**Hand-over note: deep-sea ROV for a subsea sampling contractor**

I am back from the customer's yard. They sample the seabed for cable and mining clients, and they build and mend their field gear in their own workshop. They want an open-frame remotely operated vehicle with one manipulator. It must carry its own energy, because their vessels have no winch for a power umbilical. They need one vehicle a year.

- **Depth:** 2,500 m, in sea water.
- **Tether (theirs, fixed):** one optical fibre, no power. It ends in an eye 43 mm wide with a 40 mm hole, 34 mm from the hole's centre to its end, and a fibre pigtail.
- **Recovery:** the tether also lifts the vehicle. Allow a snatch of 2.5 times its weight, with the line 15° aslant.
- **Endurance:** 6 hours with the lights on. It must recharge on deck without any pressure housing being opened.
- **Current:** hold station bow-on in 0.5 m/s.
- **Manipulator:** lift 30 kg at 1.5 m from its base.
- **Samples:** carry 900 N (weight in water) of samples and tools. The manipulator must be able to place them, and the crew must be able to unload them.
- **Power failure:** rise unaided with the samples aboard.
- **Pilot's view:** from the horizon to 70° down.
- **Size:** 4.0 m of deck length. It must pass the doors of a standard 20 ft container, 2.28 m wide and 2.26 m high.
- **Mass:** aim for 2,000 kg in air.
- **Deck safety:** a crew member must be able to disable propulsion and hydraulics by hand.
- **Repair:** batteries, propulsion units and the manipulator must come off at sea with hand tools.
- **Cost:** materials and bought-in parts below 500,000 euros.

How it is made, and by whom, is open.

---

**What the dive and the deck ask**

Four cases size the vehicle. At 2,500 m the sea presses with 25 MPa. I expect about 2,310 kg in air, so a 2.5 g snatch is 57 kN; I design for 60 kN. The manipulator holds 300 N at 1.5 m. Six hours on one charge fixes the energy.

**A frame bolted from flat plate**

A welded tube frame is light, but it needs a large jig for one vehicle a year and is hard to mend on board. I choose two 20 mm side plates in 6061-T6, 1,480 mm apart, with bars and decks bolted between them. The bow panel's header and an A-shaped stern brace keep the roof from racking. Plate and bar stock need no tooling, which serves the cost aim.

**Floating level, and coming up without power**

Syntactic foam of 450 kg/m³ is sold for this depth. About 1.6 m³ lifts 1.6 × (1,025 − 450) = 920 kg. Eight blocks on the roof put the buoyancy high, and eight more inside trim the vehicle. One of these sits over the arm.

Foam alone cannot carry samples that are not yet aboard. Three steel weights therefore hang on release magnets. Each is 366 × 200 × 60 mm, weighs 34 kg and frees 30 kg in water. The releases have backup cells, so they also work on a dead bus.

Weights that free 26 kg each, with bow side blocks 1,160 mm long, would bring up only 88 kg of samples, and 900 N is 92 kg. The two blocks are therefore 1,230 mm long. The 20 litres this adds lift 0.02 × (1,025 − 450) = 11.5 kg, the larger weights balance them in the dive, and by this estimate the vehicle rises with about 99 kg.

**Six equal housings, and oil for motors and valves**

One large pressure vessel would put every circuit behind one seal. I use six tubes of one size: four for batteries and two for electronics. They are 230 mm outside and 184 mm inside. The hoop stress is 2 × 25 × 115² / (115² − 92²) = 139 MPa, and 145 MPa at the 186 mm cap seat. Titanium grade 2 yields at 275 MPa.

Aluminium would save about 19 kg a tube, but it pits under O-rings that stay wet. Grade 5 titanium would allow thinner walls; the cost aim rules it out. Motors, junction boxes and valves lie in oil held slightly above sea pressure, so their walls can be thin.

Twelve modules of 1.5 kWh give 18 kWh, or 3 kW for six hours. Lamps take 0.6 kW and electronics about 0.2 kW. Each battery has four sockets: two for thrusters, one for the bus and one for charging.

**Hanging from the tether**

A fixed eye would twist the tether, so the lugs stand on a swivel with a thrust bearing and a fibre-optic rotary joint. It is sunk in the foam. With the line 15° aslant, 15.5 kN acts 97 mm above the upper bush. The 50 mm titanium spindle then bears 123 MPa in bending and 33 MPa in tension.

A 40 mm titanium plate passes the load by four M16 rods to two beams across the frame. The centre of mass lies about 100 mm ahead of the middle between them. A swivel in the middle would let the vehicle hang 6 to 7° bow down in air. Set down like this, it would land on its bow, and the stern would then drop towards the feet beside it. At least 92 kg of samples, 1.2 m ahead of that centre, draw it another 92 × 1.2 / 2,400 = 0.05 m forward. The three weights left on the seabed for them hung 0.66 m behind it, which adds 103 × 0.66 / 2,300 = 0.03 m. The swivel therefore stands 125 mm ahead of the middle. This leaves about 2° stern down without samples, and 3 to 4° bow down with them. The bow then still lands first and the stern drops about 0.13 m. This hazard to feet stays open: it needs a second swivel position for laden lifts, or a deck cradle if the customer agrees.

In a snatch the fore beam takes 58 × 330 / 410 = 47 kN of the upright pull and 16 kN from the slant. These 63 kN make 167 MPa at the rod holes of this 150 mm deep beam, against a yield of 240. The aft beam, 140 mm deep, takes at most 27 kN, or 85 MPa. With those 27 kN at 330 mm from the swivel, the plate bears at most 217 MPa.

**Thrust where the drag is**

Four thrusters set at 45° could steer and push, but open ones would give only 4 × 240 × 0.71 = 680 N ahead. Drag at 0.5 m/s is 360 to 540 N on 2.8 m² of front, for drag coefficients of 1 to 1.5. I point four open thrusters straight aft for 960 N, and add two ducted ones across and two upright at 320 N each.

All eight share the same direct-drive motor, 8 N·m at 900 rpm, on a pair of 6203 bearings. Propellers and ducts are laser-sintered PA12, which saves a mould.

**Thirty kilograms at the worst angle**

Electric joints would each need a reducer, a brake and their own compensation. Hydraulics share one 207 bar pump, and lock valves hold the joints when it stops. Working torques below are at 170 bar.

- **Shoulder:** a 40 mm cylinder gives 20.5 kN. Its lever is 72 mm at full horizontal reach but only 38 mm at the lowest end of travel, which leaves 780 N·m. The payload takes 450 N·m there, and the arm's own weight in water perhaps 270.
- **Elbow:** 15.4 kN on at least 36 mm gives 550 N·m, against 290 from the payload.
- **Wrist pitch and yaw:** vane actuators of 225 N·m, against 150.
- **Slew:** 500 N·m, or about 290 N sideways at the hand.
- **Roll:** a bought motor of 155 N·m.
- **Jaw:** 0.95 kN on each pad. At a friction of 0.2 the pair holds 380 N.

The links are 800 and 460 mm long. With the elbow open to 135° and 498 mm of wrist and hand, the reach is 1.68 m from the shoulder. Links are milled or cut from 6061-T6; pins and shafts are stainless 316.

**Samples within reach**

A fixed basket would leave the corers deep under the bow foam. A drawer runs out 500 mm on polyethylene slides. Its ram gives 1.8 kN, while sliding friction at 0.2 is about 0.3 kN. The main camera straddles its tilt axis, so even 50 mm out of balance its 25 kg or so asks 12 N·m of a 60 N·m drive.

**Hoses and leads**

Arm hoses run inside the links. A slack loop behind the valves feeds the shoulder, at the elbow they wrap the hub, and they pass pitch and yaw close beside the shafts. A loop round the arm's base feeds the slew. Each thruster has its own lead from a battery, behind a 25 A fuse.

**Building and opening it**

Assembly starts with one side plate, the floor and the second plate. The hydraulic supply, drawer, housings and six thrusters follow; the other two come with the roof. The belly foam goes in from below, then come the bow panel and the bench-built arm. Roof, foam, swivel, lights and cameras close the top, and the drop weights go on last. Housings, thrusters and arm are held by screws or clamps.

**Against the brief**

- **Depth:** not fully shown. The housings' factor of 1.9 on yield at the seat falls to 275 / (145 × 22 / 14) = 1.2 across its M8 holes. These and the caps must be worked out; pressure tests of the housings, the main camera, the foam and the bought instruments remain.
- **Tether eye:** met. The lugs stand 44 mm apart on a 40 mm pin.
- **Snatch:** met by calculation, 156 MPa in the spindle and at most 217 in the plate against 275, and 167 in the fore beam against 240; a proof load remains.
- **Endurance:** to be tested, after a power budget: lamps and electronics leave 2.2 kW, and four thrusters at full power take 3.
- **Recharging:** met, by the fourth socket.
- **Current:** to be tested; thrust is 960 N against at most 540 N of estimated drag.
- **Manipulator:** reach met, 1.68 m against 1.5. The lift is to be tested at the shoulder's lowest angle, where the margin is under a tenth. The arm's own moment must first be worked out; above 330 N·m the cylinder needs a larger bore.
- **Samples:** to be tested. The ram moves the drawer with 900 N aboard, but whether the hand reaches every sample place, and the crew the corers 0.43 m in from the port side to unload them, must be tried. Trim suffers: 30 kg lowers the bow by about 4°.
- **Power failure:** not shown. By calculation it rises unpowered with about 99 kg of samples, and 900 N is 92 kg, but foam 1 % heavier would use up the difference. With that load it comes up about 19° bow down, so the drop weights must move towards the samples they replace, and foam with them. Weighing the vehicle afloat must confirm the 7 kg to spare, and the trim: the 20 litres lie 0.9 m ahead of the steel that balances them, which hangs to port. In the dive this lifts the bow by about 1° and leans the vehicle half a degree to port.
- **View:** met when level, from 10° up to 80° down; fully laden, the horizon is out of the tilt's range until that trim is cured.
- **Deck length:** met, 3.56 m of 4.0 with the drawer in.
- **Container:** met, 2.19 m of 2.28 over the lamps and about 1.9 m of 2.26 over the lugs.
- **Mass:** missed, at about 2,310 kg. Foam is 740 kg of it and the frame 620. The titanium tubes cost some 110 kg over aluminium. Can the customer's lifting gear and deck take this, and at least 92 kg of samples on top?
- **Deck safety:** not shown. Pulling a shorting plug on the lower junction box is to drop the pump's contactor and the batteries' thruster outputs, which a test must prove. The plug sits 0.53 m inside the starboard side and must move to the frame's edge.
- **Repair:** partly met. Thrusters and arm unbolt with hand tools. Foam covers one of the two screws of each upper stern thruster, so a 22 mm hole through the block lets a long key and the screw pass; the other screw lies just behind the block. Taking out a battery is to be tested: it must slide out sideways between slackened clamps, and an aft one needs thruster leads and oil hoses cleared from its way first.
- **Cost:** not costed; a priced parts list must show it below 500,000 euros. Plate and bar stock, one housing size, grade 2 titanium, one thruster motor and sintered propellers serve it.

design.py (build123d, millimetres) builds the pieces and their assembly, and ends with product, the parts list, where each made piece names the folder of its shop programs. Part 1 of 6:

FILE: design.py
"""Hybrid deep-sea ROV: plate frame, foam pack, eight thrusters, hydraulic arm, sample drawer, light bar.

x points to port, y aft, z up; the origin lies on the floor, midway between the heave thrusters.
"""
import math
from collections import defaultdict
from contextlib import contextmanager
from functools import cache

from build123d import *


# ---------------------------------------------------------------- threads
BULKHEAD = 15.875  # 5/8-18 UNF, subsea bulkhead connectors
PORT, PORT_STUD, PORT_THREAD = 9.73, 8, 10  # G 1/8, ISO 1179-1 hydraulic ports: the ring in a fitting's shoulder seals on the flat face round the thread
CAVITY_THREAD = PUMP_BULKHEAD = 22  # M22 x 1.5
SPINDLE_THREAD = 45
PITCH = {3: 0.5, 4: 0.7, 5: 0.8, 6: 1, 8: 1.25, 10: 1.5, 12: 1.75, 14: 2, 16: 2, 20: 2.5, CAVITY_THREAD: 1.5, SPINDLE_THREAD: 1.5, BULKHEAD: 1.411, PORT: 0.907}
CLEAR = {3: 3.4, 4: 4.5, 5: 5.5, 6: 6.6, 8: 9, 10: 11, 12: 13.5, 16: 17.5, 20: 22}
HEAD = {3: 5.5, 4: 7, 5: 8.5, 6: 10, 8: 13, 10: 16, 12: 18, 16: 24}  # ISO 4762
LOCK_NUT = {5: (8, 4.7, 6.2), 6: (10, 5.2, 7), 8: (13, 6.8, 9.2), 10: (16, 8.4, 11.4), 12: (18, 10.8, 14.4), 16: (24, 14.8, 19.6)}  # ISO 7040: across flats, hexagon, whole height
PRESS, SLIP = 0.03, 0.05  # a dowel's hole, under and over its size
FACE_CORD, FACE_GROOVE_W, FACE_GROOVE_H = 3, 4.1, 2.4  # O-rings in flat faces
GASKET, GASKET_GAP = 2, 1.6  # flat gaskets, free and squeezed
LEAD_IN, LEAD_IN_ANGLE = 0.8, 30  # at the mouth of a bore that a seal must enter
# All fasteners are A4-70; those without a lock nut go in with thread locker, which also keeps the sea out of the aluminium threads.
# Cut plates that are too large to tumble have their edges broken 0.4 by hand before coating; the break is not drawn

# ---------------------------------------------------------------- frame
HALF = 740  # inner face of each side plate
PLATE, SKID, BAR, BAR_W, FORE_BAR = 20, 15, 20, 100, 30
BOLT_SPREAD = 30
SIDE_OUTLINE = [(-1780, 120, 30), (660, 120, 300), (1180, 760, 650), (1180, 1490, 400), (-200, 1490, 200), (-480, 1650, 450), (-1150, 1645, 1500),
                (-1500, 1585, 30), (-1500, 1405, 20), (-1000, 1365, 1500), (-500, 1230, 290), (-500, 690, 520), (-1000, 425, 1800), (-1780, 222, 30)]
SIDE_WINDOW = [(-335, 1395, 260), (-335, 930, 330), (130, 690, 800), (1080, 790, 330), (1080, 1395, 290)]
SIDE_HOLES = [(-1220, 280, 95), (-1050, 270, 135), (-825, 300, 190), (-565, 420, 255), (-245, 595, 320), (-360, 860, 155), (-415, 1055, 70),
              (110, 495, 190), (340, 440, 160), (530, 440, 125), (680, 480, 95), (790, 540, 70),
              (-1230, 1505, 100), (-1030, 1505, 140), (-780, 1495, 180), (-455, 1475, 170)]
SKID_OUTLINE = [(-2110, 65, 30), (-1450, 6, 1500), (640, 6, 250), (1020, 480, 40), (925, 570, 40), (600, 190, 200), (-1600, 190, 300), (-1780, 222, 200), (-2110, 135, 30)]
SKID_SLOTS, SLOT_Z, SLOT_H = [(-1240, -840), (-590, -170), (70, 460)], 80, 70
SKID_TAIL_BOLT = (925, 510)
ANODE_AT = (990, 670)  # inside each side plate
RUNNER, RUNNER_OUTLINE = 25, [(-1560, 120, 5), (-1560, 32, 20), (-1450, 0, 300), (620, 0, 80), (620, 120, 5)]  # wear strip inside each skid
RUNNER_BOLTS = [(y, SLOT_Z) for y in (-1400, -715, -50, 540)]
FLOOR_Z = 145  # middle of the floor bars
FLOOR_TOP = FLOOR_Z + BAR / 2
FLOOR_BARS = (-720, -50, 560)
BOW_FLOOR_BOLTS = (-1690, -1620, -1550, -1480, -1410)
BOW_FLOOR_Y = -1440
RIB_Y, RIB_H, RIB_END = -1490, 90, 730  # across the bow, under its floor
ARM_RIB_H, ARM_RIB_ANGLE, ARM_RIB_SET = 60, 30, 82  # slants past the slew axis at that distance
BOW_TUBE, BOW_TUBE_Y, BOW_TUBE_Z, TUBING_WALL = 40, -2065, 103, 5
GUSSET, GUSSET_T, GUSSET_BOLTS = 140, 12, (65, 110)
DECK, DECK_TOP = 12, 800  # the equipment deck
DECK_BEAMS, DECK_BEAM_BOLTS, DECK_SCREWS = (-35, 450, 930), (610, 670), (-340, 340)
DECK_FRONT = -540
LOW_DECK = 10
WASH_X, WASH_Y, WAIST, WAIST_END = 335, (-150, 215), 50, 695  # the floor is open under each heave thruster, but for the waist of one bar
LOW_DECK_SCREWS = [(x, FLOOR_BARS[1]) for x in (-220, 0, 220)] + [(x, FLOOR_BARS[2]) for x in (-500, 0, 500)]
LOW_DECK_HALF = 600
LOW_DECK_TOP = FLOOR_TOP + LOW_DECK
BELLY, BELLY_HALF, BELLY_SCREWS = 25, 710, ((-620, -240, 260, 620), (-300, -140, 140, 300))
BELLY_TOP = FLOOR_TOP - BAR
PANEL, PANEL_X, PANEL_FOOT, PANEL_SCREWS = 10, (-490, 100), 470, range(-170, 56, 45)
HEADER_END, HEADER_SCREWS, HEADER_WAY = 735, (-690, -600, -440, -260, -80, 100, 300, 600, 690), (-520, 1345, 24)  # the panel's top spans the frame
BRACE_Y, BRACE_FOOT, BRACE_BOLT, BRACE_LEG = 852, 415, 22, 50  # between deck and stern shelf
ROOF = 1440  # underside of the foam
ROOF_Z = ROOF - BAR / 2
FORE_BAR_Y, AFT_BAR_Y = -600, 450
BOW_SHELF_Y, STERN_SHELF_Y = -1400, 850
SHELF_IN, SHELF_OUT, SHELF_FRONT, SHELF_BACK, SHELF_NOTCH, SHELF_BOLTS = 272, 650, -1690, -1350, -1530, (-1475, -1430, -1370)
RISER_X, RISER_H, RISER_FRONT, RISER_WINDOW, RISER_WINDOWS, RISER_BOLTS = 315, 80, -1660, 50, (-1622, -1528, -1430), (-1575, -1480, -1380)
BRIDGE_Z = ROOF + RISER_H  # underside of the plate between the two bow shelves
BRIDGE_TOP = BRIDGE_Z + BAR
BRIDGE_BAY, BRIDGE_FRONT, BRIDGE_ROD, BRIDGE_WAY = 150, -1540, (0, -1380), (-175, -1500)  # the main camera swings in the bay
LIFT_Y, LIFT_X, LIFT_BEAM, STEADY_BEAM, LIFT_BEAM_W, LIFT_BOLT_Z, LIFT_BOLT = 205, 90, 150, 140, 50, (1422, 1397), 12.5
STEADY_WAIST, STEADY_END = 160, 45
LIFT_RODS = [(i * LIFT_X, j * LIFT_Y) for i in (-1, 1) for j in (-1, 1)]

# ---------------------------------------------------------------- foam
FOAM_H, FOAM_R = 350, 70
FOAM_TOP = ROOF + FOAM_H
FOAM_SEAT, FOAM_SEAT_DEPTH, FOAM_HOLE = 70, 30, 22
BEACON_AT, BEACON_STEM = (180, FORE_BAR_Y), FOAM_H + FORE_BAR + 26
FORE_FOAM_Y, FORE_SIDE_X, AFT_FOAM_X = (-1510, -280), 534, 331
CENTRE_FOAM_Y, CENTRE_FOAM_STEP, LIFT_FOAM_X = (-1470, -280), -1200, 200  # the centre block stands back from the camera, and is stepped over the bridge
STERN_RODS = [(-300, 1190), (300, 1190)]
BROW_FOAM_H, BROW_FOAM_R, BROW_RODS = 190, 30, [(0, -1180), (0, -820)]  # under the roof, over the arm; the port block has the same holes, for heavier payloads
SWIVEL_Y = -125  # ahead of the middle between its beams, over the centre of mass
SWIVEL_WAYS, ROOF_FOAM_ROD = [(0, 0), (-32, 0)], 280  # fibre and oil, from the swivel's axis
ROOF_FOAM_RODS = [(-ROOF_FOAM_ROD, 0), (ROOF_FOAM_ROD, 0)]
ROOF_FOAM_H, KEEL_FOAM_H, BAY_FOAM_H = 250, 315, 250
BAY_FOAM_Y, BAY_FOAM_ROD = (208, 690), 110  # under the equipment deck
SWAY_AT, LEG_BOLT = ((130, 30), (130, 1230)), 22  # the stern one hangs under the deck, where its jet passes below the surge propellers and behind the side plates
KEEL_AT, TRIM_FOAM_AT = (-25, -310), ((470, -310), (-400, 410))
# width, fore and aft end, seats of the tie rods, plain holes, height
FOAM = {"Bow side foam": (410, *FORE_FOAM_Y, [(0, BOW_SHELF_Y), (0, FORE_BAR_Y), *BROW_RODS], [], FOAM_H),
        "Bow centre foam": (656, *CENTRE_FOAM_Y, [BRIDGE_ROD, (0, FORE_BAR_Y)], [BEACON_AT], FOAM_H),
        "Lift foam": (398, -276, 276, [(ROOF_FOAM_ROD - LIFT_FOAM_X, 0)], [(x - LIFT_FOAM_X, y) for x, y in LIFT_RODS if x > 0], FOAM_H),
        "Quarter foam": (658, 280, 1000, [(0, AFT_BAR_Y), (0, STERN_SHELF_Y)], [], FOAM_H),
        "Stern foam": (1124, 1005, 1380, STERN_RODS, [], FOAM_H)}
INNER_FOAM = {"Roof foam": (730, -175, 175, [], [(x, -SWIVEL_Y) for x, _ in SWIVEL_WAYS] + ROOF_FOAM_RODS, ROOF_FOAM_H),  # these trim the vehicle; this one hangs upside down
              "Brow side foam": (400, -1345, -655, BROW_RODS, [], BROW_FOAM_H),
              "Keel foam": (300, -205, 205, [(0, -95), (0, 95)], [], KEEL_FOAM_H),
              "Trim foam": (400, -190, 190, [(-90, 0), (90, 0)], [], FOAM_H),
              "Bay foam": (760, -225, 225, [(-BAY_FOAM_ROD, 0), (BAY_FOAM_ROD, 0)], [(SWAY_AT[0][0], BAY_FOAM_Y[0] - SWAY_AT[0][1] + i * LEG_BOLT) for i in (-1, 1)], BAY_FOAM_H)}

# ---------------------------------------------------------------- lifting point: the swivel is sunk in the foam, and only its head shows
LUG_FOOT, LUG_TOP, LUG_DROP, LUG_RISE, LUG_IN, LUG_HOLE, LUG_SCALLOP, LIFT_TURN = 70, 62, 56, 44, 22, (-44, 24, 22), 24, -25
LIFT_PIN, LIFT_PIN_HEAD, LIFT_PIN_SCREWS = 40, (70, 8), 56
LIFT_PLATE, LIFT_SUNK, LIFT_GAP, LIFT_PLATE_SCREWS = (470, 240, 40), 70, 8, 108
SWIVEL_BOLTS, SWIVEL_RING, SWIVEL_D, SWIVEL_BORE, SWIVEL_PILOT, SWIVEL_SHOULDER, SWIVEL_NECK_D, SWIVEL_WELL = 119, 98, 132, 90, 6, 130, 84, 140
SPINDLE_D, SPINDLE_BORE, SPINDLE_END, SPINDLE_NOSE, SPINDLE_NUT, DOG, DOG_SLOT = 50, 16, 42, 10, (70, 22), 4, 8
THRUST_Z, THRUST_D, THRUST_H, SWIVEL_BUSH, SWIVEL_BUSHES, SWIVEL_SEAL, SWIVEL_NECK = 76, 78, 22, 55, (100, 160), (62, 7), 189  # bearing 51210
HEAD_D, HEAD_T = 166, 30
TERMINATION_R, TERMINATION_NECK, TERMINATION_L, PIGTAIL_Z = 34, 100, 210, 115

# ---------------------------------------------------------------- pressure housings
CAN_D, CAN_BORE, CAN_SEAT, CAN_L, CAN_BOLTS = 230, 184, 186, 700, 208
CAP_FLANGE, CAP_SPIGOT, CAP_GROOVES = 25, 28, (8, 18)
CAP_PLUGS, CAP_PLUG_R, PLUG_END, ELBOW_PLUG = (30, 70, 110, 150), 62, 42, (34, 22)
PROBE_DROP, PAD, PAD_GAP = 82, 2, 1.5
SADDLE_W, SADDLE_H, SADDLE_T, SADDLE_ROD = 300, 140, 90, 134
CAN_Z = (DECK_TOP + SADDLE_H, DECK_TOP + 3 * SADDLE_H)
BATTERY_Y, BATTERY_SADDLE_X = (385, 690), 220
DRY_X, DRY_Y, DRY_SADDLE_X = -210, -385, 190
CELL_D, CELL_PITCH, MODULE_D, MODULE_L, BMS_L = 18, 18.6, 183, 150, 70
PACK_ROD = 3 * CELL_PITCH
TRAY, TRAY_W, TRAY_L, TRAY_DROP, TRAY_SCREW, TRAY_STATIONS = 6, 150, 612, 35, 55, (130, 260, 390, 520)
RACK_Y, RACK_H, RACK_BACK, RACK_NOSE, RACK_NOSE_RISE = 600, 64, 20, (80, 30, 14), 5  # the blind-mate plug at the tray's free end
ANGLE, ANGLE_WALL, SHOE_T = 50, 5, 40
BOARD_L, BOARD_W, BOARD_T, BOARD_HOLES, BOARD_SPACER = 90, 120, 1.6, (40, TRAY_SCREW), 8
STOP_SOCKETS = {"link": (33, 34), "computer": (5, 34), "probe": (-40, 34)}
VALVE_BOARD_SOCKETS = {"valves 1 to 4": (-25.4, -36), "valves 5 to 8": (25.4, -36), "encoders": (39, 12), "bus": (-48, 12), "supply": (-48, 28), "service": (42, 28)}

# ---------------------------------------------------------------- thrusters
POD_D, POD_MOUTH, POD_TAIL, POD_SCREWS = 104, -80, 105, 96
PROP_D, PROP_Z, PROP_PITCH = 280, 133, 220
POD_BEARINGS, DRIVE_PIN, DRIVE_PIN_Z, DRIVE_SCREW, LEAD_WAY = (-62, 50), 4, 114, 29, 32
END_FLOAT, NOSE_PORT_R, NOSE_PORT_Z, NOSE_SEAT = 0.3, 29, -115, 24
LONG_LEG, SURGE_LEG = 200, 136
SURGE_X, SURGE_Y = 590, 1010
SURGE_Z = (DECK_TOP + SURGE_LEG, ROOF - BAR - SURGE_LEG)
BULB_D, BULB_FLAT, BULB_SEAT_Z, BLADE_CHORD, BLADE_T, BLADE_BOLT, NOSE_NOTCH = 124, 58, -20, 64, 20, 18, 10
HEAVE_Z = 1455

# ---------------------------------------------------------------- drawer
DRAWER_X, DRAWER_HALF, DRAWER_Y, DRAWER_STROKE = 164, 525, (-2125, -525), 500
RAIL_Z, RAIL_H, RAIL_W, RAIL_WALL = 200, 50, 25, 6
TRACK_IN, TRACK_H = DRAWER_HALF + 28.5, 70
BEARERS, RIMS, RIM_SCREWS = (-2105, -1500, -1005, -545), (-2105, -1500, -545), (-480, -170, 170, 480)
TRAY_DECK, TRAY_DECK_TOP = 6, 216
PERF_D, PERF_X, PERF_Y, PERF_ROWS = 55, 112, 88, ((-2035, 6), (-1400, 9))
SLIDES, SLIDE_L, SLIDE_SCREW, STOP_L = (-2010, -1600, -1200), 150, 50, 40
STOP_Y = SLIDES[-1] + (SLIDE_L + STOP_L) / 2 + DRAWER_STROKE
BRACKET_SCREWS = (-2100, -2030)
CRATES = {"Black crate": (330, 300, 260, DRAWER_X + 56, -1859), "Red crate": (480, 330, 280, DRAWER_X - 168, -1092)}
CRATE_SCREW = PERF_X
CORER_D, CORER_H, CORER_X, CORER_Y = 125, 375, DRAWER_X + 168, (-904, -767, -630)
CORER_COLLAR_D, CORER_COLLAR_H, CORER_LIP, CORER_BAND_Z = 135, 45, 6, 265
RAM_FEET = (-40, 120)

# ---------------------------------------------------------------- arm
ARM_X, SHOULDER_Y, SHOULDER_Z, SLEW_SETBACK = -636, -1640, 385, 62
UPPER_L, FORE_L, WRIST_L = 800, 460, 180
UPPER_LEAN, FORE_LEAN, WRIST_LEAN, HAND_ROLL, FINGER_OPEN = 3, 12, 29, 0, 18
ARM_RANGES = {"slew": [-120, 120], "shoulder": [-18, 102], "elbow": [0, 120]}
ARM_IN, ARM_PLATE, HUB_HALF, EAR_HALF, EYE_W = 90, 12, 87, 35, 28
PIVOT, PIVOT_END, BUSH_D, ENCODER_D, ENCODER_T = 30, 24, 34, 54, 6
SHOULDER_LEVER, ELBOW_LEVER, SHOULDER_LEVER_ANGLE, ELBOW_LEVER_ANGLE = 80, 72, 130, 30
ANCHOR_V, ANCHOR_U, ANCHOR_SLOT, HOSE_WAY, HOSE_WAY_X, LUG_PIN, EYE_BUSH, LEAD_GROOVE = 35, 40, 16, 36, 48, 20, 23, 5
UPPER_OUTLINE = [(44, -44, 40), (92, 720, 150), (50, 850, 45), (-42, 835, 40), (-42, 700, 100), (-132, 110, 40), (-28, -44, 40)]
UPPER_HOLES = [(-45, 120, 96), (-24, 270, 90), (20, 560, 80), (34, 700, 66)]
WEB_L, WEB_T, WEB_SCREWS, WEB_WINDOW = 200, 12, (-75, 0, 75), 60
WEBS = (((-96, 235), -8.7), ((53, 225), -3.6))  # middle and lean of the front and the back web
SHELL_SET, SHELL_WALL, SHELL_SKIN, SHELL_R, SHELL_BROW, SHELL_TAPER, SHELL_END, SHELL_TIP = -26, 8, 6, 8, -100, -130, -400, 70
CROWN_FRONT, CROWN_BACK, CROWN_TOP, CROWN_FOOT, GUARD_HALF, GUARD_L = -31, 40, 91, -40, 48, 56
SHELL_HOLES, SHELL_WINDOWS, BACK_SCREWS, BACK_SCREW_IN = (-207, -336), (84, 70), (-85, -160, -270, -385), 4.5
VANE_R, VANE_BORE, VANE_HUB, VANE_BODY, VANE_COVER, VANE_SPIGOT, VANE_SCREWS = 50, 70, 40, 50, 24, 7, 85  # wrist actuators
COVER_SCREWS, VANE_SCREW_TURN, VANE_GAP = 12, 15, 0.15  # screws in each cover; the seals span the gap at vane and barrier, which is wider than the bushes' play
SQUARE, SQUARE_CORNER, SQUARE_TIGHT = 22, 2.2, 0.02  # each end screw draws its square home
CHEEK_IN, CHEEK_T, CHEEK_BOLT, CHEEK_DOWEL, CHEEK_DOWEL_X = 61, 10, 12, 8, 30  # the hoses lie between cheek and actuator
CUP_TOP, CUP_END, CUP_SUNK, CUP_WALL, CUP_LUG, CUP_NOTCH = 82, 112, 17, 7, (34, 40), 30  # the head of the yaw body, from the pitch axis
ROLL_HALF, ROLL_RING, ROLL_COVER_T, ROLL_COVER_TOP, ROLL_COVER_SCREWS = 60, 36, 3, -62, (-74, -102, -130, -158)
ANCHOR_END = 16
PITCH_TAIL, PITCH_BOLTS = 70, [(i * 14, j * 40) for i in (-1, 1) for j in (-1, 1)]
KNUCKLE_FOOT, KNUCKLE_HUB, KNUCKLE_WING, KNUCKLE_PLAY = -128, 64, (-36, -45), 0.2
KNUCKLE_SCREWS = [(y, z) for y in (-22, 10) for z in (-58, -115)]
ELBOW_COVER_L, ELBOW_COVER_T, ELBOW_COVER_SCREWS = 155, 4, [(i * 24, y) for i in (-1, 1) for y in (40, 130)]
SLEW_R, SLEW_BORE, SLEW_HUB, SLEW_BODY, SLEW_FOOT, SLEW_LID, SLEW_SPIGOT = 76, 108, 70, 55, 28, 32, 8
SLEW_SCREWS, SLEW_BASE_BOLTS, SLEW_BASE_TURN, SLEW_PILOT, SLEW_SQUARE, SLEW_CORNER, SLEW_TAIL = 130, 120, 15, 70, 46, 6.5, 88
TURRET_FOOT = FLOOR_TOP + SLEW_FOOT + SLEW_BODY + SLEW_LID + 2 - SHOULDER_Z
TURRET_LEDGE, TURRET_BOSS, BOSS_H, TURRET_SLOT, SOCKET_DEPTH, LEDGE_SCREWS = -55, 136, 27, -20, 46, [(-45, 100), (45, 100)]
CYL_BORE, CYL_D, CYL_ROD, CYL_FLOOR, CYL_MOUTH, CYL_SCREWS, PISTON_L, ROD_L, EYE_L = 40, 62, 20, 40, 223, 51, 22, 201, 45
CYL_RELIEF, CYL_RELIEF_L, EYE_STUD, PISTON_SEAL = 41.5, 25, 14, (32, 15.5)  # the piston's seal passes the upper port in the relief
ROLL_D, ROLL_TAIL, ROLL_END, ROLL_FLANGE, ROLL_SCREW, ROLL_FACE = 76, -54, -170, 12, 40, -196
ROLL_FLAT, ROLL_PORT_X, ROLL_PORT_Z, ROLL_LEAD, ROLL_SHAFT_END = 32, 10, -122, (-44, -20), -86
PALM_D, PALM_PILOT, PALM_TOP, PALM_BOLTS, PALM_DOWEL = 96, 40, -180, [(i * 15, j * 38) for i in (-1, 1) for j in (-1, 1)], 40
JAW_BORE, JAW_ROD, JAW_FLOOR, JAW_PISTON_L, JAW_SEAL, JAW_FEED = 25, 12, -208, 12, (20, 8), 28
FORK_FLOOR, FINGER_X, FINGER_Z, FINGER_LEVER, JAW_STROKE = -222, 32, -250, 22, 14
ROD_SLOTS = ((20, -30), (-8, 21))  # floor and end of the room for the elbow's rod and for its eye
FINGER_PIVOT, FINGER_BORE, LEVER_PIN = 8, 8.05, 6
FINGER_T, TIP_T, TIP_SCREWS, FINGER_L, FINGER_PAD = 10, 16, [(13, -27), (4, -40)], 80, 24
VALVE_AT, VALVE_W, VALVE_H, MANIFOLD_T, VALVE_COVER_H, VALVE_COVER_ROOF, VALVE_COVER_EDGE, VALVE_SCREW_GRIP = (-65, 200), 110, 215, 80, 80, 6, 3, 60
CAVITY_SEAT, CAVITY_THREAD_L, CAVITY_CORE_L, CAVITY_LANDS = (24, 2.5), 12, 22, ((19, 38.5), (17.5, 54.5), (16, 71))  # each land with the depth of its end
TANK_LEVEL, PUMP_LEVEL, WORK_LEVELS = 14, 46, (30, 62)  # up each cartridge cavity: T, A, P, B
LOCK_VALVE = (42, 64, 25)
VALVES = [(i * 22, j * 44) for j in (1.5, 0.5, -0.5, -1.5) for i in (-1, 1)]  # seven for the arm, one for the drawer
VALVE_COVER_SCREWS = [(i * 47, j * 99) for i in (-1, 1) for j in (-1, 0, 1)]

# ---------------------------------------------------------------- light bar, cameras, boxes
BAR_D, BAR_Y, BAR_Z, BAR_X, POST_X, STALK_X, STALK_L, STALK_LEAN = 30, -1620, 1615, (490, 965), 500, 605, 225, 38
PORT_BAR_END, BAR_PLATE_HALF = 250, 70
STAY_BOLTS = [(-1465, 1510), (-1465, 1555)]
YOKE_T, YOKE_IN, YOKE_W, YOKE_REACH, YOKE_R, YOKE_CORNER = 4, 80, 44, 65, 5, 12
LOW_LAMP_Y, LOW_LAMP_Z, LOW_LAMP_DIP, LOW_LAMP_AIM, LAMP_BRACKET, LAMP_BRACKET_BOLT = -1615, 1485, 35, 50, (64, 80), 18
TASK_CAMERAS = [(-100, -1505, -38, 38), (110, -1505, 10, 55)]  # x, y, degrees to port and degrees down
DOME_AT, SONAR_AT, MODEM_AT, FOOT_SCREW = (420, -1580), (-237, -1572), (287, -1590), 48
LASERS_AT, LASERS, ALTIMETER_AT, ALTIMETER_L = (565, -1570), (76, 110, 48), (612, -1664), 55
TILT_Y, TILT_Z, TILT_D, TILT_X, COLLAR_X, CAMERA_DIP = -1720, 1630, 115, (-486, -140), (-478, -188), 36
COLLAR_R, COLLAR_T, COLLAR_FOOT, COLLAR_RAKE, COLLAR_JAW, COLLAR_SCREW, COLLAR_SLIT, TILT_RAIL_H, TILT_RAIL_DROP = 70, 15, (70, 140), 35, 28, 76, 5, 34, 45
TILT_PLAY = 0.15  # of the drive's square in the cradle
CAMERA_D, CAMERA_RING, CAMERA_BORE, CAMERA_Z, CAMERA_SCREWS, CAMERA_FLAT = 205, 250, 150, (-110, 85), 226, 96
CRADLE_W, CRADLE_CORNER = 64, 3.2
CRADLE_T, CRADLE_SEAT, CRADLE_SCREWS = 25, (80, 118), [(i * 18, j * 42) for i in (-1, 1) for j in (-1, 1)]
JBOX_W, JBOX_H, JBOX_D, JBOX_WALL, JBOX_LID, JBOX_X, JBOX_Z = 250, 230, 70, 22, 12, -355, (850, 1130)
JBOX_CORNER, LID_INSET, LID_RIM, LID_PLAY = 12, 13, 8, 0.5  # the clear lid lies inside the screws, under a frame
JBOX_SCREWS = [(x, y) for x in (-117, -58.5, 0, 58.5, 117) for y in (-107, -53.5, 0, 53.5, 107) if abs(x) == 117 or abs(y) == 107]
JBOX_FEET, JBOX_PLUGS = [(-117, 80), (117, -80)], (-54, 0, 54)
UNIT_FEET = [(i * 150, j * 70) for i in (-1, 1) for j in (-1, 1)]  # pump, reservoir and compensators
PUMP_AT, RESERVOIR_AT, LOG_AT = (380, 440), (-100, 90), (-40, 400)
COMPENSATORS = ((-200, 580, 0), (-20, 1040, 90))  # on the bow panel, with their turn: one for the boxes, one for the thrusters
DROP_X, DROP_Y, DROP_WEIGHT = (190, 400, 610), FLOOR_BARS[2], (366, 200, 60)  # under the aft floor bar, against the arm and the camera
RELEASE_D, RELEASE_H, RELEASE_FOOT, RELEASE_PEG, RELEASE_PEG_L = 76, 40, 8, 12, 12

UP, DOWN, AFT, FORE, PORTWARD, STARBOARD = (0, 0, 1), (0, 0, -1), (0, 1, 0), (0, -1, 0), (1, 0, 0), (-1, 0, 0)
SIDES = (-1, 1)
ON, UNDER = (Align.CENTER, Align.CENTER, Align.MIN), (Align.CENTER, Align.CENTER, Align.MAX)


# ================================================================ drawing aids
def at(x=0, y=0, z=0, way=UP, across=None):
    """A place whose z axis points along way, and whose x axis along across."""
    return Plane((x, y, z), x_dir=across or (AFT if abs(way[0]) > 0.9 else PORTWARD), z_dir=way).location


def facing(x, y, z, way, up=UP):
    """A place whose z axis points along way, and whose y axis along up."""
    return at(x, y, z, way, tuple(Vector(up).cross(Vector(way))))


def ring_of(diameter, count, z=0, way=UP, start=0):
    """Places on a bolt circle."""
    return [at(*polar(diameter / 2, start + k * 360 / count), z, way) for k in range(count)]


def polar(radius, angle):
    return radius * math.cos(math.radians(angle)), radius * math.sin(math.radians(angle))


def outline(corners):
    """A face through corners (x, y), (x, y, radius) or (x, y, -chamfer)."""
    runs = []
    for before, corner, after in zip(corners[-1:] + corners[:-1], corners, corners[1:] + corners[:1]):
        point, size = Vector(corner[:2]), corner[2] if len(corner) > 2 else 0
        back, on = (Vector(before[:2]) - point).normalized(), (Vector(after[:2]) - point).normalized()
        half = math.acos(max(-1, min(1, back.dot(on)))) / 2
        reach = size / math.tan(half) if size > 0 else -size
        crown = point + (back + on).normalized() * (size / math.sin(half) - size) if size > 0 else None
        runs.append((point + back * reach, crown, point + on * reach))
    with BuildSketch() as face:
        with BuildLine():
            for (start, crown, end), (following, _, _) in zip(runs, runs[1:] + runs[:1]):
                if crown is not None:
                    ThreePointArc(start, crown, end)
                elif (end - start).length > 1e-6:
                    Line(start, end)
                if (following - end).length > 1e-6:
                    Line(end, following)
        make_face()
    return face.sketch


def mirrored(corners):
    """The whole outline from its half at +x."""
    return corners + [(-x, *rest) for x, *rest in reversed(corners)]


def half_section(corners):
    """The (radius, z) section of a round piece, ready to be revolved about z."""
    return Plane.XZ * outline(corners)


def groove(radius, middle, cord):
    """Corners of an O-ring groove in an outside face, rising along z; it squeezes the ring by a fifth."""
    width, root = round(0.68 * cord, 1), radius - 0.8 * cord
    return [(radius, middle - width), (root, middle - width), (root, middle + width), (radius, middle + width)]


def face_groove(inside, face):
    """The groove of an O-ring that lies against its inner wall; it squeezes the ring by a fifth."""
    ring = sleeve(inside, inside + 2 * FACE_GROOVE_W, FACE_GROOVE_H, -FACE_GROOVE_H)
    with Locations(face):
        add(ring, mode=Mode.SUBTRACT)


def windows(holes):
    """Round openings (x, y, diameter) in the open sketch."""
    for x, y, diameter in holes:
        with Locations((x, y)):
            Circle(diameter / 2, mode=Mode.SUBTRACT)


def core_size(d):
    return round((d - PITCH[d]) * 10 + 0.01) / 10


def bore(d, depth, places):
    """Plain holes, down the z axis of each place."""
    with Locations(*places):
        Cylinder(d / 2, depth, align=UNDER, mode=Mode.SUBTRACT)


def tap(d, depth, places):
    """Blind tapped holes: the thread, and the core hole with its point below it."""
    core, floor = core_size(d) / 2, depth + math.ceil(2 * PITCH[d])
    with BuildPart() as tool:
        revolve(half_section([(0, 0), (0, -floor - 0.6 * core), (core, -floor), (core, -depth), (d / 2, -depth), (d / 2, 0)]), Axis.Z)
    with Locations(*places):
        add(tool.part, mode=Mode.SUBTRACT)


def counterbore(d, sunk, depth, places):
    bore(CLEAR[d], depth, places)
    bore(HEAD[d] + 1, sunk, places)


def countersink(d, depth, places):
    """For ISO 10642 heads."""
    bore(CLEAR[d], depth, places)
    with Locations(*places):
        Cone(0, 1.12 * d, 1.12 * d, align=UNDER, mode=Mode.SUBTRACT)


def face_holes(points, z):
    return [at(x, y, z) for x, y in points]


def under(points, z):
    return [at(x, y, z, DOWN) for x, y in points]


def end_holes(rows, z=BAR / 2):
    """Bolt places in both ends of a member that spans the frame."""
    return [at(side * HALF, y, z, (side, 0, 0)) for side in SIDES for y in rows]


def pair(middle, spread=BOLT_SPREAD):
    return middle - spread, middle + spread


def turned(corners):
    """A plain round piece."""
    with BuildPart() as piece:
        revolve(half_section(corners), Axis.Z)
    return piece.part


def sleeve(inside, outside, length, start=0):
    return turned([(inside / 2, start), (outside / 2, start), (outside / 2, start + length), (inside / 2, start + length)])


# ================================================================ frame
FLOOR_BOLTS = [(y, FLOOR_Z) for y in (*BOW_FLOOR_BOLTS, *(y for bar in FLOOR_BARS for y in pair(bar)))]
DECK_BOLTS = [(y, z) for y in DECK_BEAMS for z in DECK_BEAM_BOLTS]
ROOF_BOLTS = [(y, ROOF_Z) for y in (*SHELF_BOLTS, *(y for bar in (FORE_BAR_Y, AFT_BAR_Y, STERN_SHELF_Y) for y in pair(bar)))]
LIFT_BOLTS = [(y, z) for y in pair(-LIFT_Y, LIFT_BOLT) for z in LIFT_BOLT_Z] + [(y, LIFT_BOLT_Z[0]) for y in pair(LIFT_Y, LIFT_BOLT)]
HEAVE_BOLTS = [(y, HEAVE_Z) for y in pair(0, LEG_BOLT)]
GUARD_BOLTS = [(BOW_TUBE_Y + along, BOW_TUBE_Z) for along in GUSSET_BOLTS]
TRACK_X = [DRAWER_X + side * (TRACK_IN + BAR / 2) for side in SIDES]
SLEW_AT = (ARM_X, SHOULDER_Y + SLEW_SETBACK)
SADDLES = [(side * BATTERY_SADDLE_X, y) for y in BATTERY_Y for side in SIDES] + [(DRY_X + side * DRY_SADDLE_X, DRY_Y) for side in SIDES]
SADDLE_RODS = [(x, rod) for x, y in SADDLES for rod in pair(y, SADDLE_ROD)]
SURGE_BOLTS = [(side * SURGE_X, y) for side in SIDES for y in pair(SURGE_Y + BULB_SEAT_Z, BLADE_BOLT)]
SWAY_BOLTS = [[(x, bolt) for bolt in pair(y, LEG_BOLT)] for x, y in SWAY_AT]
BAY_FOAM_RODS = [(x, y) for x in pair(0, BAY_FOAM_ROD) for y in BAY_FOAM_Y]
BRACE_FOOT_BOLTS = [(x, BRACE_Y) for side in SIDES for x in pair(side * BRACE_FOOT, BRACE_BOLT)]
BRACE_TOP_BOLTS = [(x, BRACE_Y) for x in pair(0, BRACE_BOLT)]
HEADER_Z = ROOF - FORE_BAR / 2
POST_BOLT = 40
POST_BOLTS = [(POST_X, y) for y in pair(BAR_Y, POST_BOLT)]
LAMP_BRACKET_BOLTS = [(SHELF_OUT - BAR / 2, y) for y in pair(LOW_LAMP_Y, LAMP_BRACKET_BOLT)]
RISER_FEET = [(RISER_X, y) for y in RISER_BOLTS]
COLLAR_BOLTS = [[(x, y) for y in pair(TILT_Y + sum(COLLAR_FOOT) / 2, LEG_BOLT)] for x in COLLAR_X]


def feet(middle, pattern):
    return [(middle[0] + x, middle[1] + y) for x, y in pattern]


def two_feet(middle):
    return [(middle[0], y) for y in pair(middle[1], FOOT_SCREW)]


def on_side(side, points):
    """Points of the port side, taken over to either side."""
    return [(side * x, y) for x, y in points]


def both_sides(points):
    return on_side(-1, points) + points


def make_side_plate():
    """Drawn in (y, z); the same plate serves both sides."""
    with BuildPart() as plate:
        with BuildSketch():
            add(outline(SIDE_OUTLINE))
            add(outline(SIDE_WINDOW), mode=Mode.SUBTRACT)
            windows(SIDE_HOLES)
        extrude(amount=PLATE)
        bore(CLEAR[10], PLATE, face_holes(FLOOR_BOLTS + DECK_BOLTS + ROOF_BOLTS, PLATE))
        bore(10, PLATE, face_holes([SKID_TAIL_BOLT, ANODE_AT], PLATE))  # the bare thread bonds the anode's screw to the frame
        bore(CLEAR[12], PLATE, face_holes(LIFT_BOLTS, PLATE))
        bore(CLEAR[8], PLATE, face_holes(HEAVE_BOLTS, PLATE))
        bore(8, PLATE, face_holes(STAY_BOLTS, PLATE))
    return plate.part


def slotted(corners, thick):
    with BuildPart() as plate:
        with BuildSketch():
            add(outline(corners))
            for fore, aft in SKID_SLOTS:
                with Locations(((fore + aft) / 2, SLOT_Z)):
                    RectangleRounded(aft - fore, SLOT_H, 25, mode=Mode.SUBTRACT)
        extrude(amount=thick)
        bore(CLEAR[8], thick, face_holes(RUNNER_BOLTS, thick))
    return plate.part


def make_runner():
    """The side plate's edge stands on it"""
    return slotted(RUNNER_OUTLINE, RUNNER)


def make_skid():
    with BuildPart() as skid:
        add(slotted(SKID_OUTLINE, SKID))
        bore(CLEAR[10], SKID, face_holes(FLOOR_BOLTS + [SKID_TAIL_BOLT], SKID))
        bore(CLEAR[8], SKID, face_holes(GUARD_BOLTS, SKID))
        bore(16, SKID, face_holes([(BOW_TUBE_Y, BOW_TUBE_Z)], SKID))  # floods the bow tube
    return skid.part


def make_bow_tube():
    return sleeve(BOW_TUBE - 2 * TUBING_WALL, BOW_TUBE, 2 * (HALF + PLATE), -HALF - PLATE)


def make_bow_gusset():
    """Its corner lies at the origin: x runs inboard along the tube, y aft along the toe."""
    with BuildPart() as gusset:
        with BuildSketch():
            add(outline([(0, 0), (GUSSET, 0), (GUSSET, 8), (34, GUSSET - 25, 10), (0, GUSSET - 25)]))
            windows([(52, 36, 34), (92, 20, 16)])
        extrude(amount=GUSSET_T)
        tap(8, 14, [at(0, along - BOW_TUBE / 2, GUSSET_T / 2, STARBOARD) for along in GUSSET_BOLTS])
    return gusset.part


def cross_bar(clear=(), tapped=(), thick=BAR, wide=BAR_W, bolt=10, spread=BOLT_SPREAD, bolt_z=BAR / 2):
    """A flat bar that spans the frame; clear and tapped are (x, thread size) along its middle."""
    with BuildPart() as bar:
        Box(2 * HALF, wide, thick, align=ON)
        tap(bolt, 2.5 * bolt + 1, end_holes(pair(0, spread), bolt_z))
        for x, d in clear:
            bore(CLEAR[d], thick, [at(x, 0, thick)])
        for x, d in tapped:
            bore(d, thick, [at(x, 0, thick)])
    return bar.part


def make_track_bar():
    return cross_bar(clear=[(x, 8) for x in TRACK_X], tapped=[(x, 8) for x in BELLY_SCREWS[0]])


def make_floor_bar():
    return cross_bar(tapped=[(x, 8) for x, y in LOW_DECK_SCREWS if y == FLOOR_BARS[2]] + [(x, 6) for x, _ in RELEASE_BOLTS])


def make_waisted_bar():
    """Its aft half is cut away where the heave thrusters' jets pass"""
    half, waist = BAR_W / 2, WAIST - BAR_W / 2
    with BuildPart() as bar:
        with BuildSketch():
            add(outline(mirrored([(HALF, -half), (HALF, half), (WAIST_END, half, 5), (WAIST_END, waist, 30), (WASH_X + 110, waist, 100), (WASH_X, half, 60)])))
        extrude(amount=BAR)
        tap(10, 26, end_holes(pair(0)))
        bore(8, BAR, [at(x, 0, BAR) for x in (*BELLY_SCREWS[1], *(x for x, y in LOW_DECK_SCREWS if y == FLOOR_BARS[1]))])
    return bar.part


def make_fore_roof_bar():
    with BuildPart() as bar:
        add(cross_bar(clear=[(x, 12) for x in (-FORE_SIDE_X, 0, FORE_SIDE_X)] + [(BEACON_AT[0], 20)], thick=FORE_BAR, bolt_z=FORE_BAR - BAR / 2))
        tap(10, 22, [at(x, BAR_W / 2, FORE_BAR / 2, AFT) for x in HEADER_SCREWS])
    return bar.part


def make_aft_roof_bar():
    return cross_bar(clear=[(side * AFT_FOAM_X, 12) for side in SIDES])


def roof_beam(depth, rows):
    """On edge under the foam, with two M12 a row in each end"""
    with BuildPart() as beam:
        Box(2 * HALF, LIFT_BEAM_W, depth, align=ON)
        tap(12, 31, [place for z in rows for place in end_holes(pair(0, LIFT_BOLT), z - ROOF + depth)])
        bore(CLEAR[16], depth, [at(x, 0, depth) for x in pair(0, LIFT_X)])
    return beam.part


def make_lift_beam():
    """The two beams share a snatch of 2.5 g, 60 kN; with the line 15 degrees aslant this one takes 63 kN at 167 MPa"""
    return roof_beam(LIFT_BEAM, LIFT_BOLT_Z)


def make_steady_beam():
    """The aft one tapers to the side plate's rim, with one row of bolts: 27 kN at 85 MPa"""
    with BuildPart() as beam:
        add(roof_beam(STEADY_BEAM, LIFT_BOLT_Z[:1]))
        with BuildSketch(Plane.XZ):
            add(outline(mirrored([(STEADY_WAIST, 0), (HALF, STEADY_BEAM - STEADY_END), (HALF, STEADY_BEAM)])))
        extrude(amount=LIFT_BEAM_W, both=True, mode=Mode.INTERSECT)
    return beam.part


ARM_RIB = Pos(*SLEW_AT, FLOOR_TOP - BAR) * Rot(0, 0, ARM_RIB_ANGLE) * Pos(0, -ARM_RIB_SET)
RIB_COS, RIB_SIN = polar(1, ARM_RIB_ANGLE)
ARM_RIB_ENDS = ((-RIB_END - ARM_RIB.position.X) / RIB_COS, (RIB_Y - BAR / 2 - ARM_RIB.position.Y) / RIB_SIN)


def make_bow_floor():
    """Carries the arm on its starboard lobe, and the drawer's tracks."""
    front, back = RIB_Y - BAR, BOW_FLOOR_Y + 60
    lobe_y = lambda x: SLEW_AT[1] + ((x - SLEW_AT[0]) * RIB_SIN - ARM_RIB_SET - 18) / RIB_COS
    lobe_x = -HALF + (front - lobe_y(-HALF)) * RIB_COS / RIB_SIN
    with BuildPart() as floor:
        with BuildSketch():
            add(outline([(-HALF, back), (-HALF, lobe_y(-HALF)), (lobe_x, front, 80), (500, front, 80), (650, -1720, 70), (HALF, -1720), (HALF, back)]))
            windows([(*SLEW_AT, SLEW_PILOT + 0.4)] + [(x, BOW_FLOOR_Y, 60) for x in range(-280, 421, 140)])
        extrude(amount=BAR)
        tap(10, 26, end_holes(BOW_FLOOR_BOLTS))
        bore(CLEAR[12], BAR, [Pos(*SLEW_AT) * place for place in ring_of(SLEW_BASE_BOLTS, 6, BAR, start=SLEW_BASE_TURN)])
        bore(CLEAR[8], BAR, [at(x, BOW_FLOOR_Y, BAR) for x in TRACK_X])
    return floor.part


def make_floor_rib():
    """Drawn in (x, z) from the floor's underside. It takes the arm's 2 kN m across the frame at 40 MPa, so that the side bolts are loaded in shear"""
    with BuildPart() as rib:
        with BuildSketch():
            add(outline([(-RIB_END, -RIB_H, 10), (0, -RIB_H, 500), (RIB_END, -RIB_H / 2, 10), (RIB_END, 0), (-RIB_END, 0)]))
            windows([(x, -35, 36) for x in (SLEW_AT[0] + 23, -220, -120, -20, 80, 180)])
        extrude(amount=BAR)
    return rib.part


def make_arm_rib():
    """Mitred to the side and to the floor rib, with which it forks round the arm's foot"""
    (start, end), half = ARM_RIB_ENDS, BAR / 2
    slants = half * RIB_SIN / RIB_COS, half * RIB_COS / RIB_SIN
    with BuildPart() as rib:
        with BuildSketch():
            add(outline([(start - slants[0], -half), (end + slants[1], -half), (end - slants[1], half), (start + slants[0], half)]))
        extrude(amount=-ARM_RIB_H)
    return rib.part


def make_stern_brace():
    """Drawn in (x, z): an A that keeps the roof from swaying over the deck"""
    top, toe, heel = ROOF - BAR, BRACE_FOOT + BRACE_BOLT + 16, BRACE_FOOT - BRACE_BOLT - 16
    with BuildPart() as brace:
        with BuildSketch():
            add(outline(mirrored([(heel, DECK_TOP + 70, 20), (heel, DECK_TOP), (toe, DECK_TOP), (toe, DECK_TOP + 30, 20), (BRACE_LEG, top - 15, 20), (BRACE_LEG, top)]) + [(0, top - 30, 20)]))
        extrude(amount=BAR)
        tap(10, 26, [at(x, DECK_TOP, BAR / 2, FORE) for x, _ in BRACE_FOOT_BOLTS] + [at(x, top, BAR / 2, AFT) for x, _ in BRACE_TOP_BOLTS])
    return brace.part


def make_deck_beam():
    """Drawn in (x, z)"""
    top, foot = DECK_TOP - DECK, DECK_BEAM_BOLTS[0] - 30
    with BuildPart() as beam:
        with BuildSketch():
            add(outline(mirrored([(HALF, foot), (HALF, foot + 120), (640, foot + 120, 100), (460, top, 100)])))
            windows([(x, 680, 130) for x in (-240, -80, 80, 240)] + [(side * x, z, d) for side in SIDES for x, z, d in ((420, 675, 120), (560, 655, 80))])
        extrude(amount=BAR)
        tap(10, 26, end_holes(DECK_BEAM_BOLTS))
        tap(8, 18, [at(x, top, BAR / 2, AFT) for x in DECK_SCREWS])
    return beam.part


def make_equipment_deck():
    """Stays clear of the heave thrusters' wash; its wings carry the lower surge pods, its tongue the stern sway thruster"""
    wing = [(375, -170, 40), (375, 780, 40), (470, 810, 40), (SURGE_X + 30, SURGE_Y - 100, 40), (SURGE_X + 30, SURGE_Y + 30, 20), (SURGE_X - 50, SURGE_Y + 30, 40), (400, 970, 60)]
    (left, right), tip = pair(SWAY_AT[1][0], 70), SWAY_AT[1][1] + 50
    with BuildPart() as deck:
        with BuildSketch():
            add(outline([(100, DECK_FRONT), (100, -170, 60), *wing, (right + 60, 970, 40), (right, tip, 30), (left, tip, 30), (left - 60, 970, 40),
                         *[(-x, y, r) for x, y, r in reversed(wing)], (-490, -230, 40), (-490, DECK_FRONT)]))
            windows([(DRY_X, DRY_Y, 220), (0, 330, 170), (0, 690, 140), (-200, 100, 170)])
        extrude(amount=DECK)
        bore(12, DECK, face_holes(SADDLE_RODS, DECK))
        bore(CLEAR[12], DECK, face_holes(BAY_FOAM_RODS, DECK))
        bore(CLEAR[8], DECK, face_holes([(x, y) for x in DECK_SCREWS for y in DECK_BEAMS] + SWAY_BOLTS[0] + SWAY_BOLTS[1], DECK))
        bore(CLEAR[6], DECK, face_holes(SURGE_BOLTS, DECK))
        bore(CLEAR[10], DECK, face_holes(BRACE_FOOT_BOLTS, DECK))
        tap(6, 14, [at(x, DECK_FRONT, DECK / 2, FORE) for x in PANEL_SCREWS])
    return deck.part

def make_lower_deck():
    """Carries the hydraulic supply and the Doppler log"""
    fore, aft = FLOOR_BARS[1] - BAR_W / 2, FLOOR_BARS[2] + BAR_W / 2
    with BuildPart() as deck:
        with BuildSketch():
            add(outline(mirrored([(WASH_X, fore, 20), (WASH_X, WASH_Y[1], 60), (LOW_DECK_HALF, WASH_Y[1], 30), (LOW_DECK_HALF, aft, 30)])))
            windows([(*LOG_AT, 140), (*RESERVOIR_AT, 160)] + [(*spot, CLEAR[12]) for spot in TRIM_FOAM_RODS[1]])
        extrude(amount=LOW_DECK)
        countersink(8, LOW_DECK, face_holes(LOW_DECK_SCREWS, LOW_DECK))
        bore(8, LOW_DECK, face_holes(LOW_DECK_TAPS, LOW_DECK))
    return deck.part


TRIM_FOAM_RODS = [feet(middle, INNER_FOAM["Trim foam"][3]) for middle in TRIM_FOAM_AT]
KEEL_RODS = feet(KEEL_AT, INNER_FOAM["Keel foam"][3])
BELLY_BOLTS = [(x, y) for y, row in zip(FLOOR_BARS, BELLY_SCREWS) for x in row]
LOG_BOLTS = feet(LOG_AT, [polar(95, a) for a in (90, 210, 330)])
RAM_BOLTS = [(x, y) for y in RAM_FEET for x in pair(DRAWER_X, 36)]
RELEASE_BOLTS = [(bolt, DROP_Y) for x in DROP_X for bolt in pair(x, FOOT_SCREW)]
LOW_DECK_TAPS = feet(PUMP_AT, UNIT_FEET) + feet(RESERVOIR_AT, UNIT_FEET) + LOG_BOLTS + RAM_BOLTS


def make_belly_plate():
    """Carries three foam blocks, and comes out downward with them"""
    with BuildPart() as plate:
        with BuildSketch():
            add(outline(mirrored([(BELLY_HALF, FLOOR_BARS[0] - BAR_W / 2, 30), (BELLY_HALF, WASH_Y[0], 30), (WASH_X, WASH_Y[0], 60), (WASH_X, FLOOR_BARS[1] + BAR_W / 2, 20)])))
            windows([(TRACK_X[0], FLOOR_BARS[0], 30)])
        extrude(amount=BELLY)
        bore(CLEAR[8], BELLY, face_holes(BELLY_BOLTS, BELLY))
        bore(CLEAR[12], BELLY, face_holes(KEEL_RODS + TRIM_FOAM_RODS[0], BELLY))
    return plate.part


COMPENSATOR_SEATS = [Pos(x, z) * Rot(0, 0, turn) for x, z, turn in COMPENSATORS]


def make_bow_panel():
    """Drawn in (x, z). It hangs the front of the equipment deck from the roof, and is the bow's shear wall: its header takes the racking moment out to the side plates."""
    left, right = PANEL_X
    with BuildPart() as panel:
        with BuildSketch():
            add(outline([(left, PANEL_FOOT, 30), (right, PANEL_FOOT, 30), (right, ROOF - 280, 80), (320, ROOF - 140, 150), (HEADER_END, ROOF - 80, 10), (HEADER_END, ROOF, 5),
                         (-HEADER_END, ROOF, 5), (-HEADER_END, ROOF - 80, 10), (left, ROOF - 140, 30)]))
            windows([HEADER_WAY])
        extrude(amount=PANEL)
        bore(CLEAR[6], PANEL, face_holes([(x, DECK_TOP - DECK / 2) for x in PANEL_SCREWS], PANEL))
        bore(CLEAR[10], PANEL, face_holes([(x, HEADER_Z) for x in HEADER_SCREWS], PANEL))
        bore(CLEAR[6], PANEL, face_holes([foot for z in JBOX_Z for foot in feet((JBOX_X, z), JBOX_FEET)], PANEL))
        bore(8, PANEL, [seat * foot for seat in COMPENSATOR_SEATS for foot in face_holes(UNIT_FEET, PANEL)])
    return panel.part


def bow_shelf(side):
    """A short bracket on one side plate, for the light bar's post, a lamp and a dome."""
    corners = [(SHELF_IN, SHELF_BACK, 10), (HALF, SHELF_BACK), (HALF, SHELF_NOTCH, 10), (SHELF_OUT, SHELF_NOTCH, 20), (SHELF_OUT, SHELF_FRONT, 15),
               (POST_X - 50, SHELF_FRONT, 40), (POST_X - 100, RISER_FRONT, 40), (SHELF_IN, RISER_FRONT, 15)]
    with BuildPart() as shelf:
        with BuildSketch():
            add(outline([(side * x, *rest) for x, *rest in corners][::-side]))
        extrude(amount=BAR)
        tap(10, 26, [at(side * HALF, y, BAR / 2, (side, 0, 0)) for y in SHELF_BOLTS])
        bore(CLEAR[12], BAR, [at(side * FORE_SIDE_X, BOW_SHELF_Y, BAR)])
        bore(CLEAR[10], BAR, face_holes(on_side(side, RISER_FEET), BAR))
        bore(CLEAR[8], BAR, face_holes(on_side(side, POST_BOLTS + LAMP_BRACKET_BOLTS), BAR))
        bore(6, BAR, face_holes(on_side(side, two_feet(DOME_AT)), BAR))
    return shelf.part


def make_bow_shelf():
    """The starboard one, on which the tilt drive's outer collar stands."""
    with BuildPart() as shelf:
        add(bow_shelf(-1))
        bore(CLEAR[8], BAR, face_holes(COLLAR_BOLTS[0], BAR))
    return shelf.part


def make_port_bow_shelf():
    with BuildPart() as shelf:
        add(bow_shelf(1))
        bore(CLEAR[6], BAR, face_holes(HANGER_BOLTS, BAR))
    return shelf.part


HANGER_BOLTS = two_feet(MODEM_AT) + [(LASERS_AT[0], y) for y in pair(LASERS_AT[1], LEG_BOLT)] + [ALTIMETER_AT]


def make_bow_riser():
    """Drawn in (y, z) from the shelf it stands on; the leads of the lamps pass its middle window."""
    with BuildPart() as riser:
        with BuildSketch():
            add(outline([(RISER_FRONT, 0), (SHELF_BACK, 0), (SHELF_BACK, RISER_H), (RISER_FRONT, RISER_H)]))
            windows([(y, RISER_H / 2, RISER_WINDOW) for y in RISER_WINDOWS])
        extrude(amount=BAR)
        tap(10, 22, [at(y, z, BAR / 2, way) for y in RISER_BOLTS for z, way in ((0, FORE), (RISER_H, AFT))])
    return riser.part


def make_bow_bridge():
    """Joins the shelves over the open water between them; it carries the sonar, the inner collar and the task cameras."""
    edge = RISER_X + BAR / 2 + 3
    with BuildPart() as bridge:
        with BuildSketch():
            add(outline(mirrored([(edge, SHELF_BACK, 5), (edge, RISER_FRONT, 5), (BRIDGE_BAY, RISER_FRONT, 15), (BRIDGE_BAY, BRIDGE_FRONT, 15)])))
            windows([(*BRIDGE_WAY, 36)] + [(side * 200, -1415, 80) for side in SIDES])
        extrude(amount=BAR)
        countersink(10, BAR, face_holes(both_sides(RISER_FEET), BAR))
        bore(CLEAR[12], BAR, face_holes([BRIDGE_ROD], BAR))
        bore(CLEAR[8], BAR, face_holes(COLLAR_BOLTS[1], BAR))
        bore(8, BAR, face_holes([place[:2] for place in TASK_CAMERAS], BAR))
        bore(6, BAR, face_holes(two_feet(SONAR_AT), BAR))
    return bridge.part


def make_stern_shelf():
    with BuildPart() as shelf:
        with BuildSketch():
            add(outline(mirrored([(HALF, 800), (HALF, 900), (SURGE_X + 30, 900, 40), (SURGE_X + 30, SURGE_Y + 30, 20), (510, SURGE_Y + 60, 40), (480, 1410, 80)])))
            add(outline(mirrored([(190, 930, 60), (190, 1320, 60)])), mode=Mode.SUBTRACT)
            windows([(side * 380, 1030, 200) for side in SIDES])
        extrude(amount=BAR)
        tap(10, 26, end_holes(pair(STERN_SHELF_Y)))
        bore(CLEAR[12], BAR, face_holes([(side * AFT_FOAM_X, STERN_SHELF_Y) for side in SIDES] + STERN_RODS, BAR))
        countersink(10, BAR, face_holes(BRACE_TOP_BOLTS, BAR))
        counterbore(6, BAR - DECK, BAR, face_holes(SURGE_BOLTS, BAR))
    return shelf.part


# ================================================================ foam and lifting point
def foam_block(name, radius=FOAM_R):
    """Routed from bonded slabs of syntactic foam."""
    width, fore, aft, seats, holes, height = (FOAM | INNER_FOAM)[name]
    with BuildPart() as block:
        with Locations((0, (fore + aft) / 2)):
            Box(width, aft - fore, height, align=ON)
        if radius:
            fillet(block.edges().filter_by(Axis.Z) + block.edges().group_by(Axis.Z)[-1], radius)
        bore(FOAM_HOLE, height, face_holes(seats + holes, height))
        if seats:
            bore(FOAM_SEAT, FOAM_SEAT_DEPTH, face_holes(seats, height))
    return block.part


def make_bow_side_foam():
    return foam_block("Bow side foam")


def make_bow_centre_foam():
    with BuildPart() as block:
        add(foam_block("Bow centre foam"))
        with Locations((0, CENTRE_FOAM_STEP)):
            Box(2 * HALF, CENTRE_FOAM_STEP - FORE_FOAM_Y[0], BRIDGE_TOP - ROOF, align=(Align.CENTER, Align.MAX, Align.MIN), mode=Mode.SUBTRACT)
    return block.part


def lift_foam(side):
    """Two of them close round the swivel: each has half the lift plate's pocket and half the well"""
    with BuildPart() as block:
        add(foam_block("Lift foam"))
        with BuildSketch(Plane.XY.offset(FOAM_H)), Locations((-LIFT_FOAM_X, 0)):
            RectangleRounded(LIFT_PLATE[1] + 2 * LIFT_GAP, LIFT_PLATE[0] + 2 * LIFT_GAP, 12)
        extrude(amount=-LIFT_SUNK, mode=Mode.SUBTRACT)
        with Locations((-LIFT_FOAM_X, side * SWIVEL_Y)):
            Box(SWIVEL_WELL, SWIVEL_WELL, FOAM_H, align=ON, mode=Mode.SUBTRACT)
    return block.part


def make_lift_foam():
    """The port one."""
    return lift_foam(1)


def make_starboard_lift_foam():
    """Drawn as it lies when turned half round."""
    return lift_foam(-1)


def make_quarter_foam():
    """A long key reaches the fore screw of an upper surge thruster through it; the same block serves both sides"""
    with BuildPart() as block:
        add(foam_block("Quarter foam"))
        bore(FOAM_HOLE, FOAM_H, [at(x, SURGE_Y + BULB_SEAT_Z - BLADE_BOLT, FOAM_H) for x in pair(0, SURGE_X - AFT_FOAM_X)])
    return block.part


def make_stern_foam():
    return foam_block("Stern foam")


def make_roof_foam():
    return foam_block("Roof foam")


def make_brow_side_foam():
    return foam_block("Brow side foam", BROW_FOAM_R)


def make_keel_foam():
    return foam_block("Keel foam")


def make_trim_foam():
    return foam_block("Trim foam")


def make_bay_foam():
    """It lies sheltered between the deck beams, and is left square"""
    return foam_block("Bay foam", 0)


def make_foam_washer():
    return sleeve(CLEAR[12], FOAM_SEAT - 6, 5)


def make_lift_plate():
    """Drawn about the swivel's axis, with its length along x. It bridges the two beams, and the swivel's shoulder bears on its underside: at most 217 MPa at 2.5 g and 15 degrees"""
    thick = LIFT_PLATE[2]
    with BuildPart() as plate:
        with Locations((-SWIVEL_Y, 0)):
            Box(*LIFT_PLATE, align=ON)
        bore(SWIVEL_NECK_D, thick, [at(z=thick)])
        bore(CLEAR[16], thick, [at(y - SWIVEL_Y, x, thick) for x, y in LIFT_RODS])
        countersink(8, thick, ring_of(LIFT_PLATE_SCREWS, 6, thick))
    return plate.part


def make_lift_lug():
    """Drawn in (x, z) about the lift pin; a tag line goes through the small hole, and the scallop drains the head."""
    with BuildPart() as lug:
        with BuildSketch():
            add(outline(mirrored([(LUG_FOOT, -LUG_DROP), (LUG_TOP, LUG_RISE, 12)])))
            windows([(0, 0, LIFT_PIN), LUG_HOLE, (0, -LUG_DROP, LUG_SCALLOP)])
        extrude(amount=BAR)
        bore(6, BAR, ring_of(LIFT_PIN_SCREWS, 2, BAR))
    return lug.part


LUG_OUT = LUG_IN + BAR
LIFT_PIN_SECTION = [(0, -2 * LUG_OUT), (LIFT_PIN / 2 - 0.03, -2 * LUG_OUT, -1.5), (LIFT_PIN / 2 - 0.03, 0), (LIFT_PIN_HEAD[0] / 2, 0, -0.5), (LIFT_PIN_HEAD[0] / 2, LIFT_PIN_HEAD[1], -1), (0, LIFT_PIN_HEAD[1])]


def make_lift_pin():
    """Two screws through its head keep it in and keep it from turning; 100 MPa at 2.5 g"""
    with BuildPart() as pin:
        revolve(half_section(LIFT_PIN_SECTION), Axis.Z)
        bore(CLEAR[6], LIFT_PIN_HEAD[1], ring_of(LIFT_PIN_SCREWS, 2, LIFT_PIN_HEAD[1]))
    return pin.part


SWIVEL_WASHER, SWIVEL_FLOAT = 1.5, 0.1
HEAD_FOOT = SWIVEL_NECK + SWIVEL_WASHER + SWIVEL_FLOAT
HEAD_TOP = HEAD_FOOT + HEAD_T
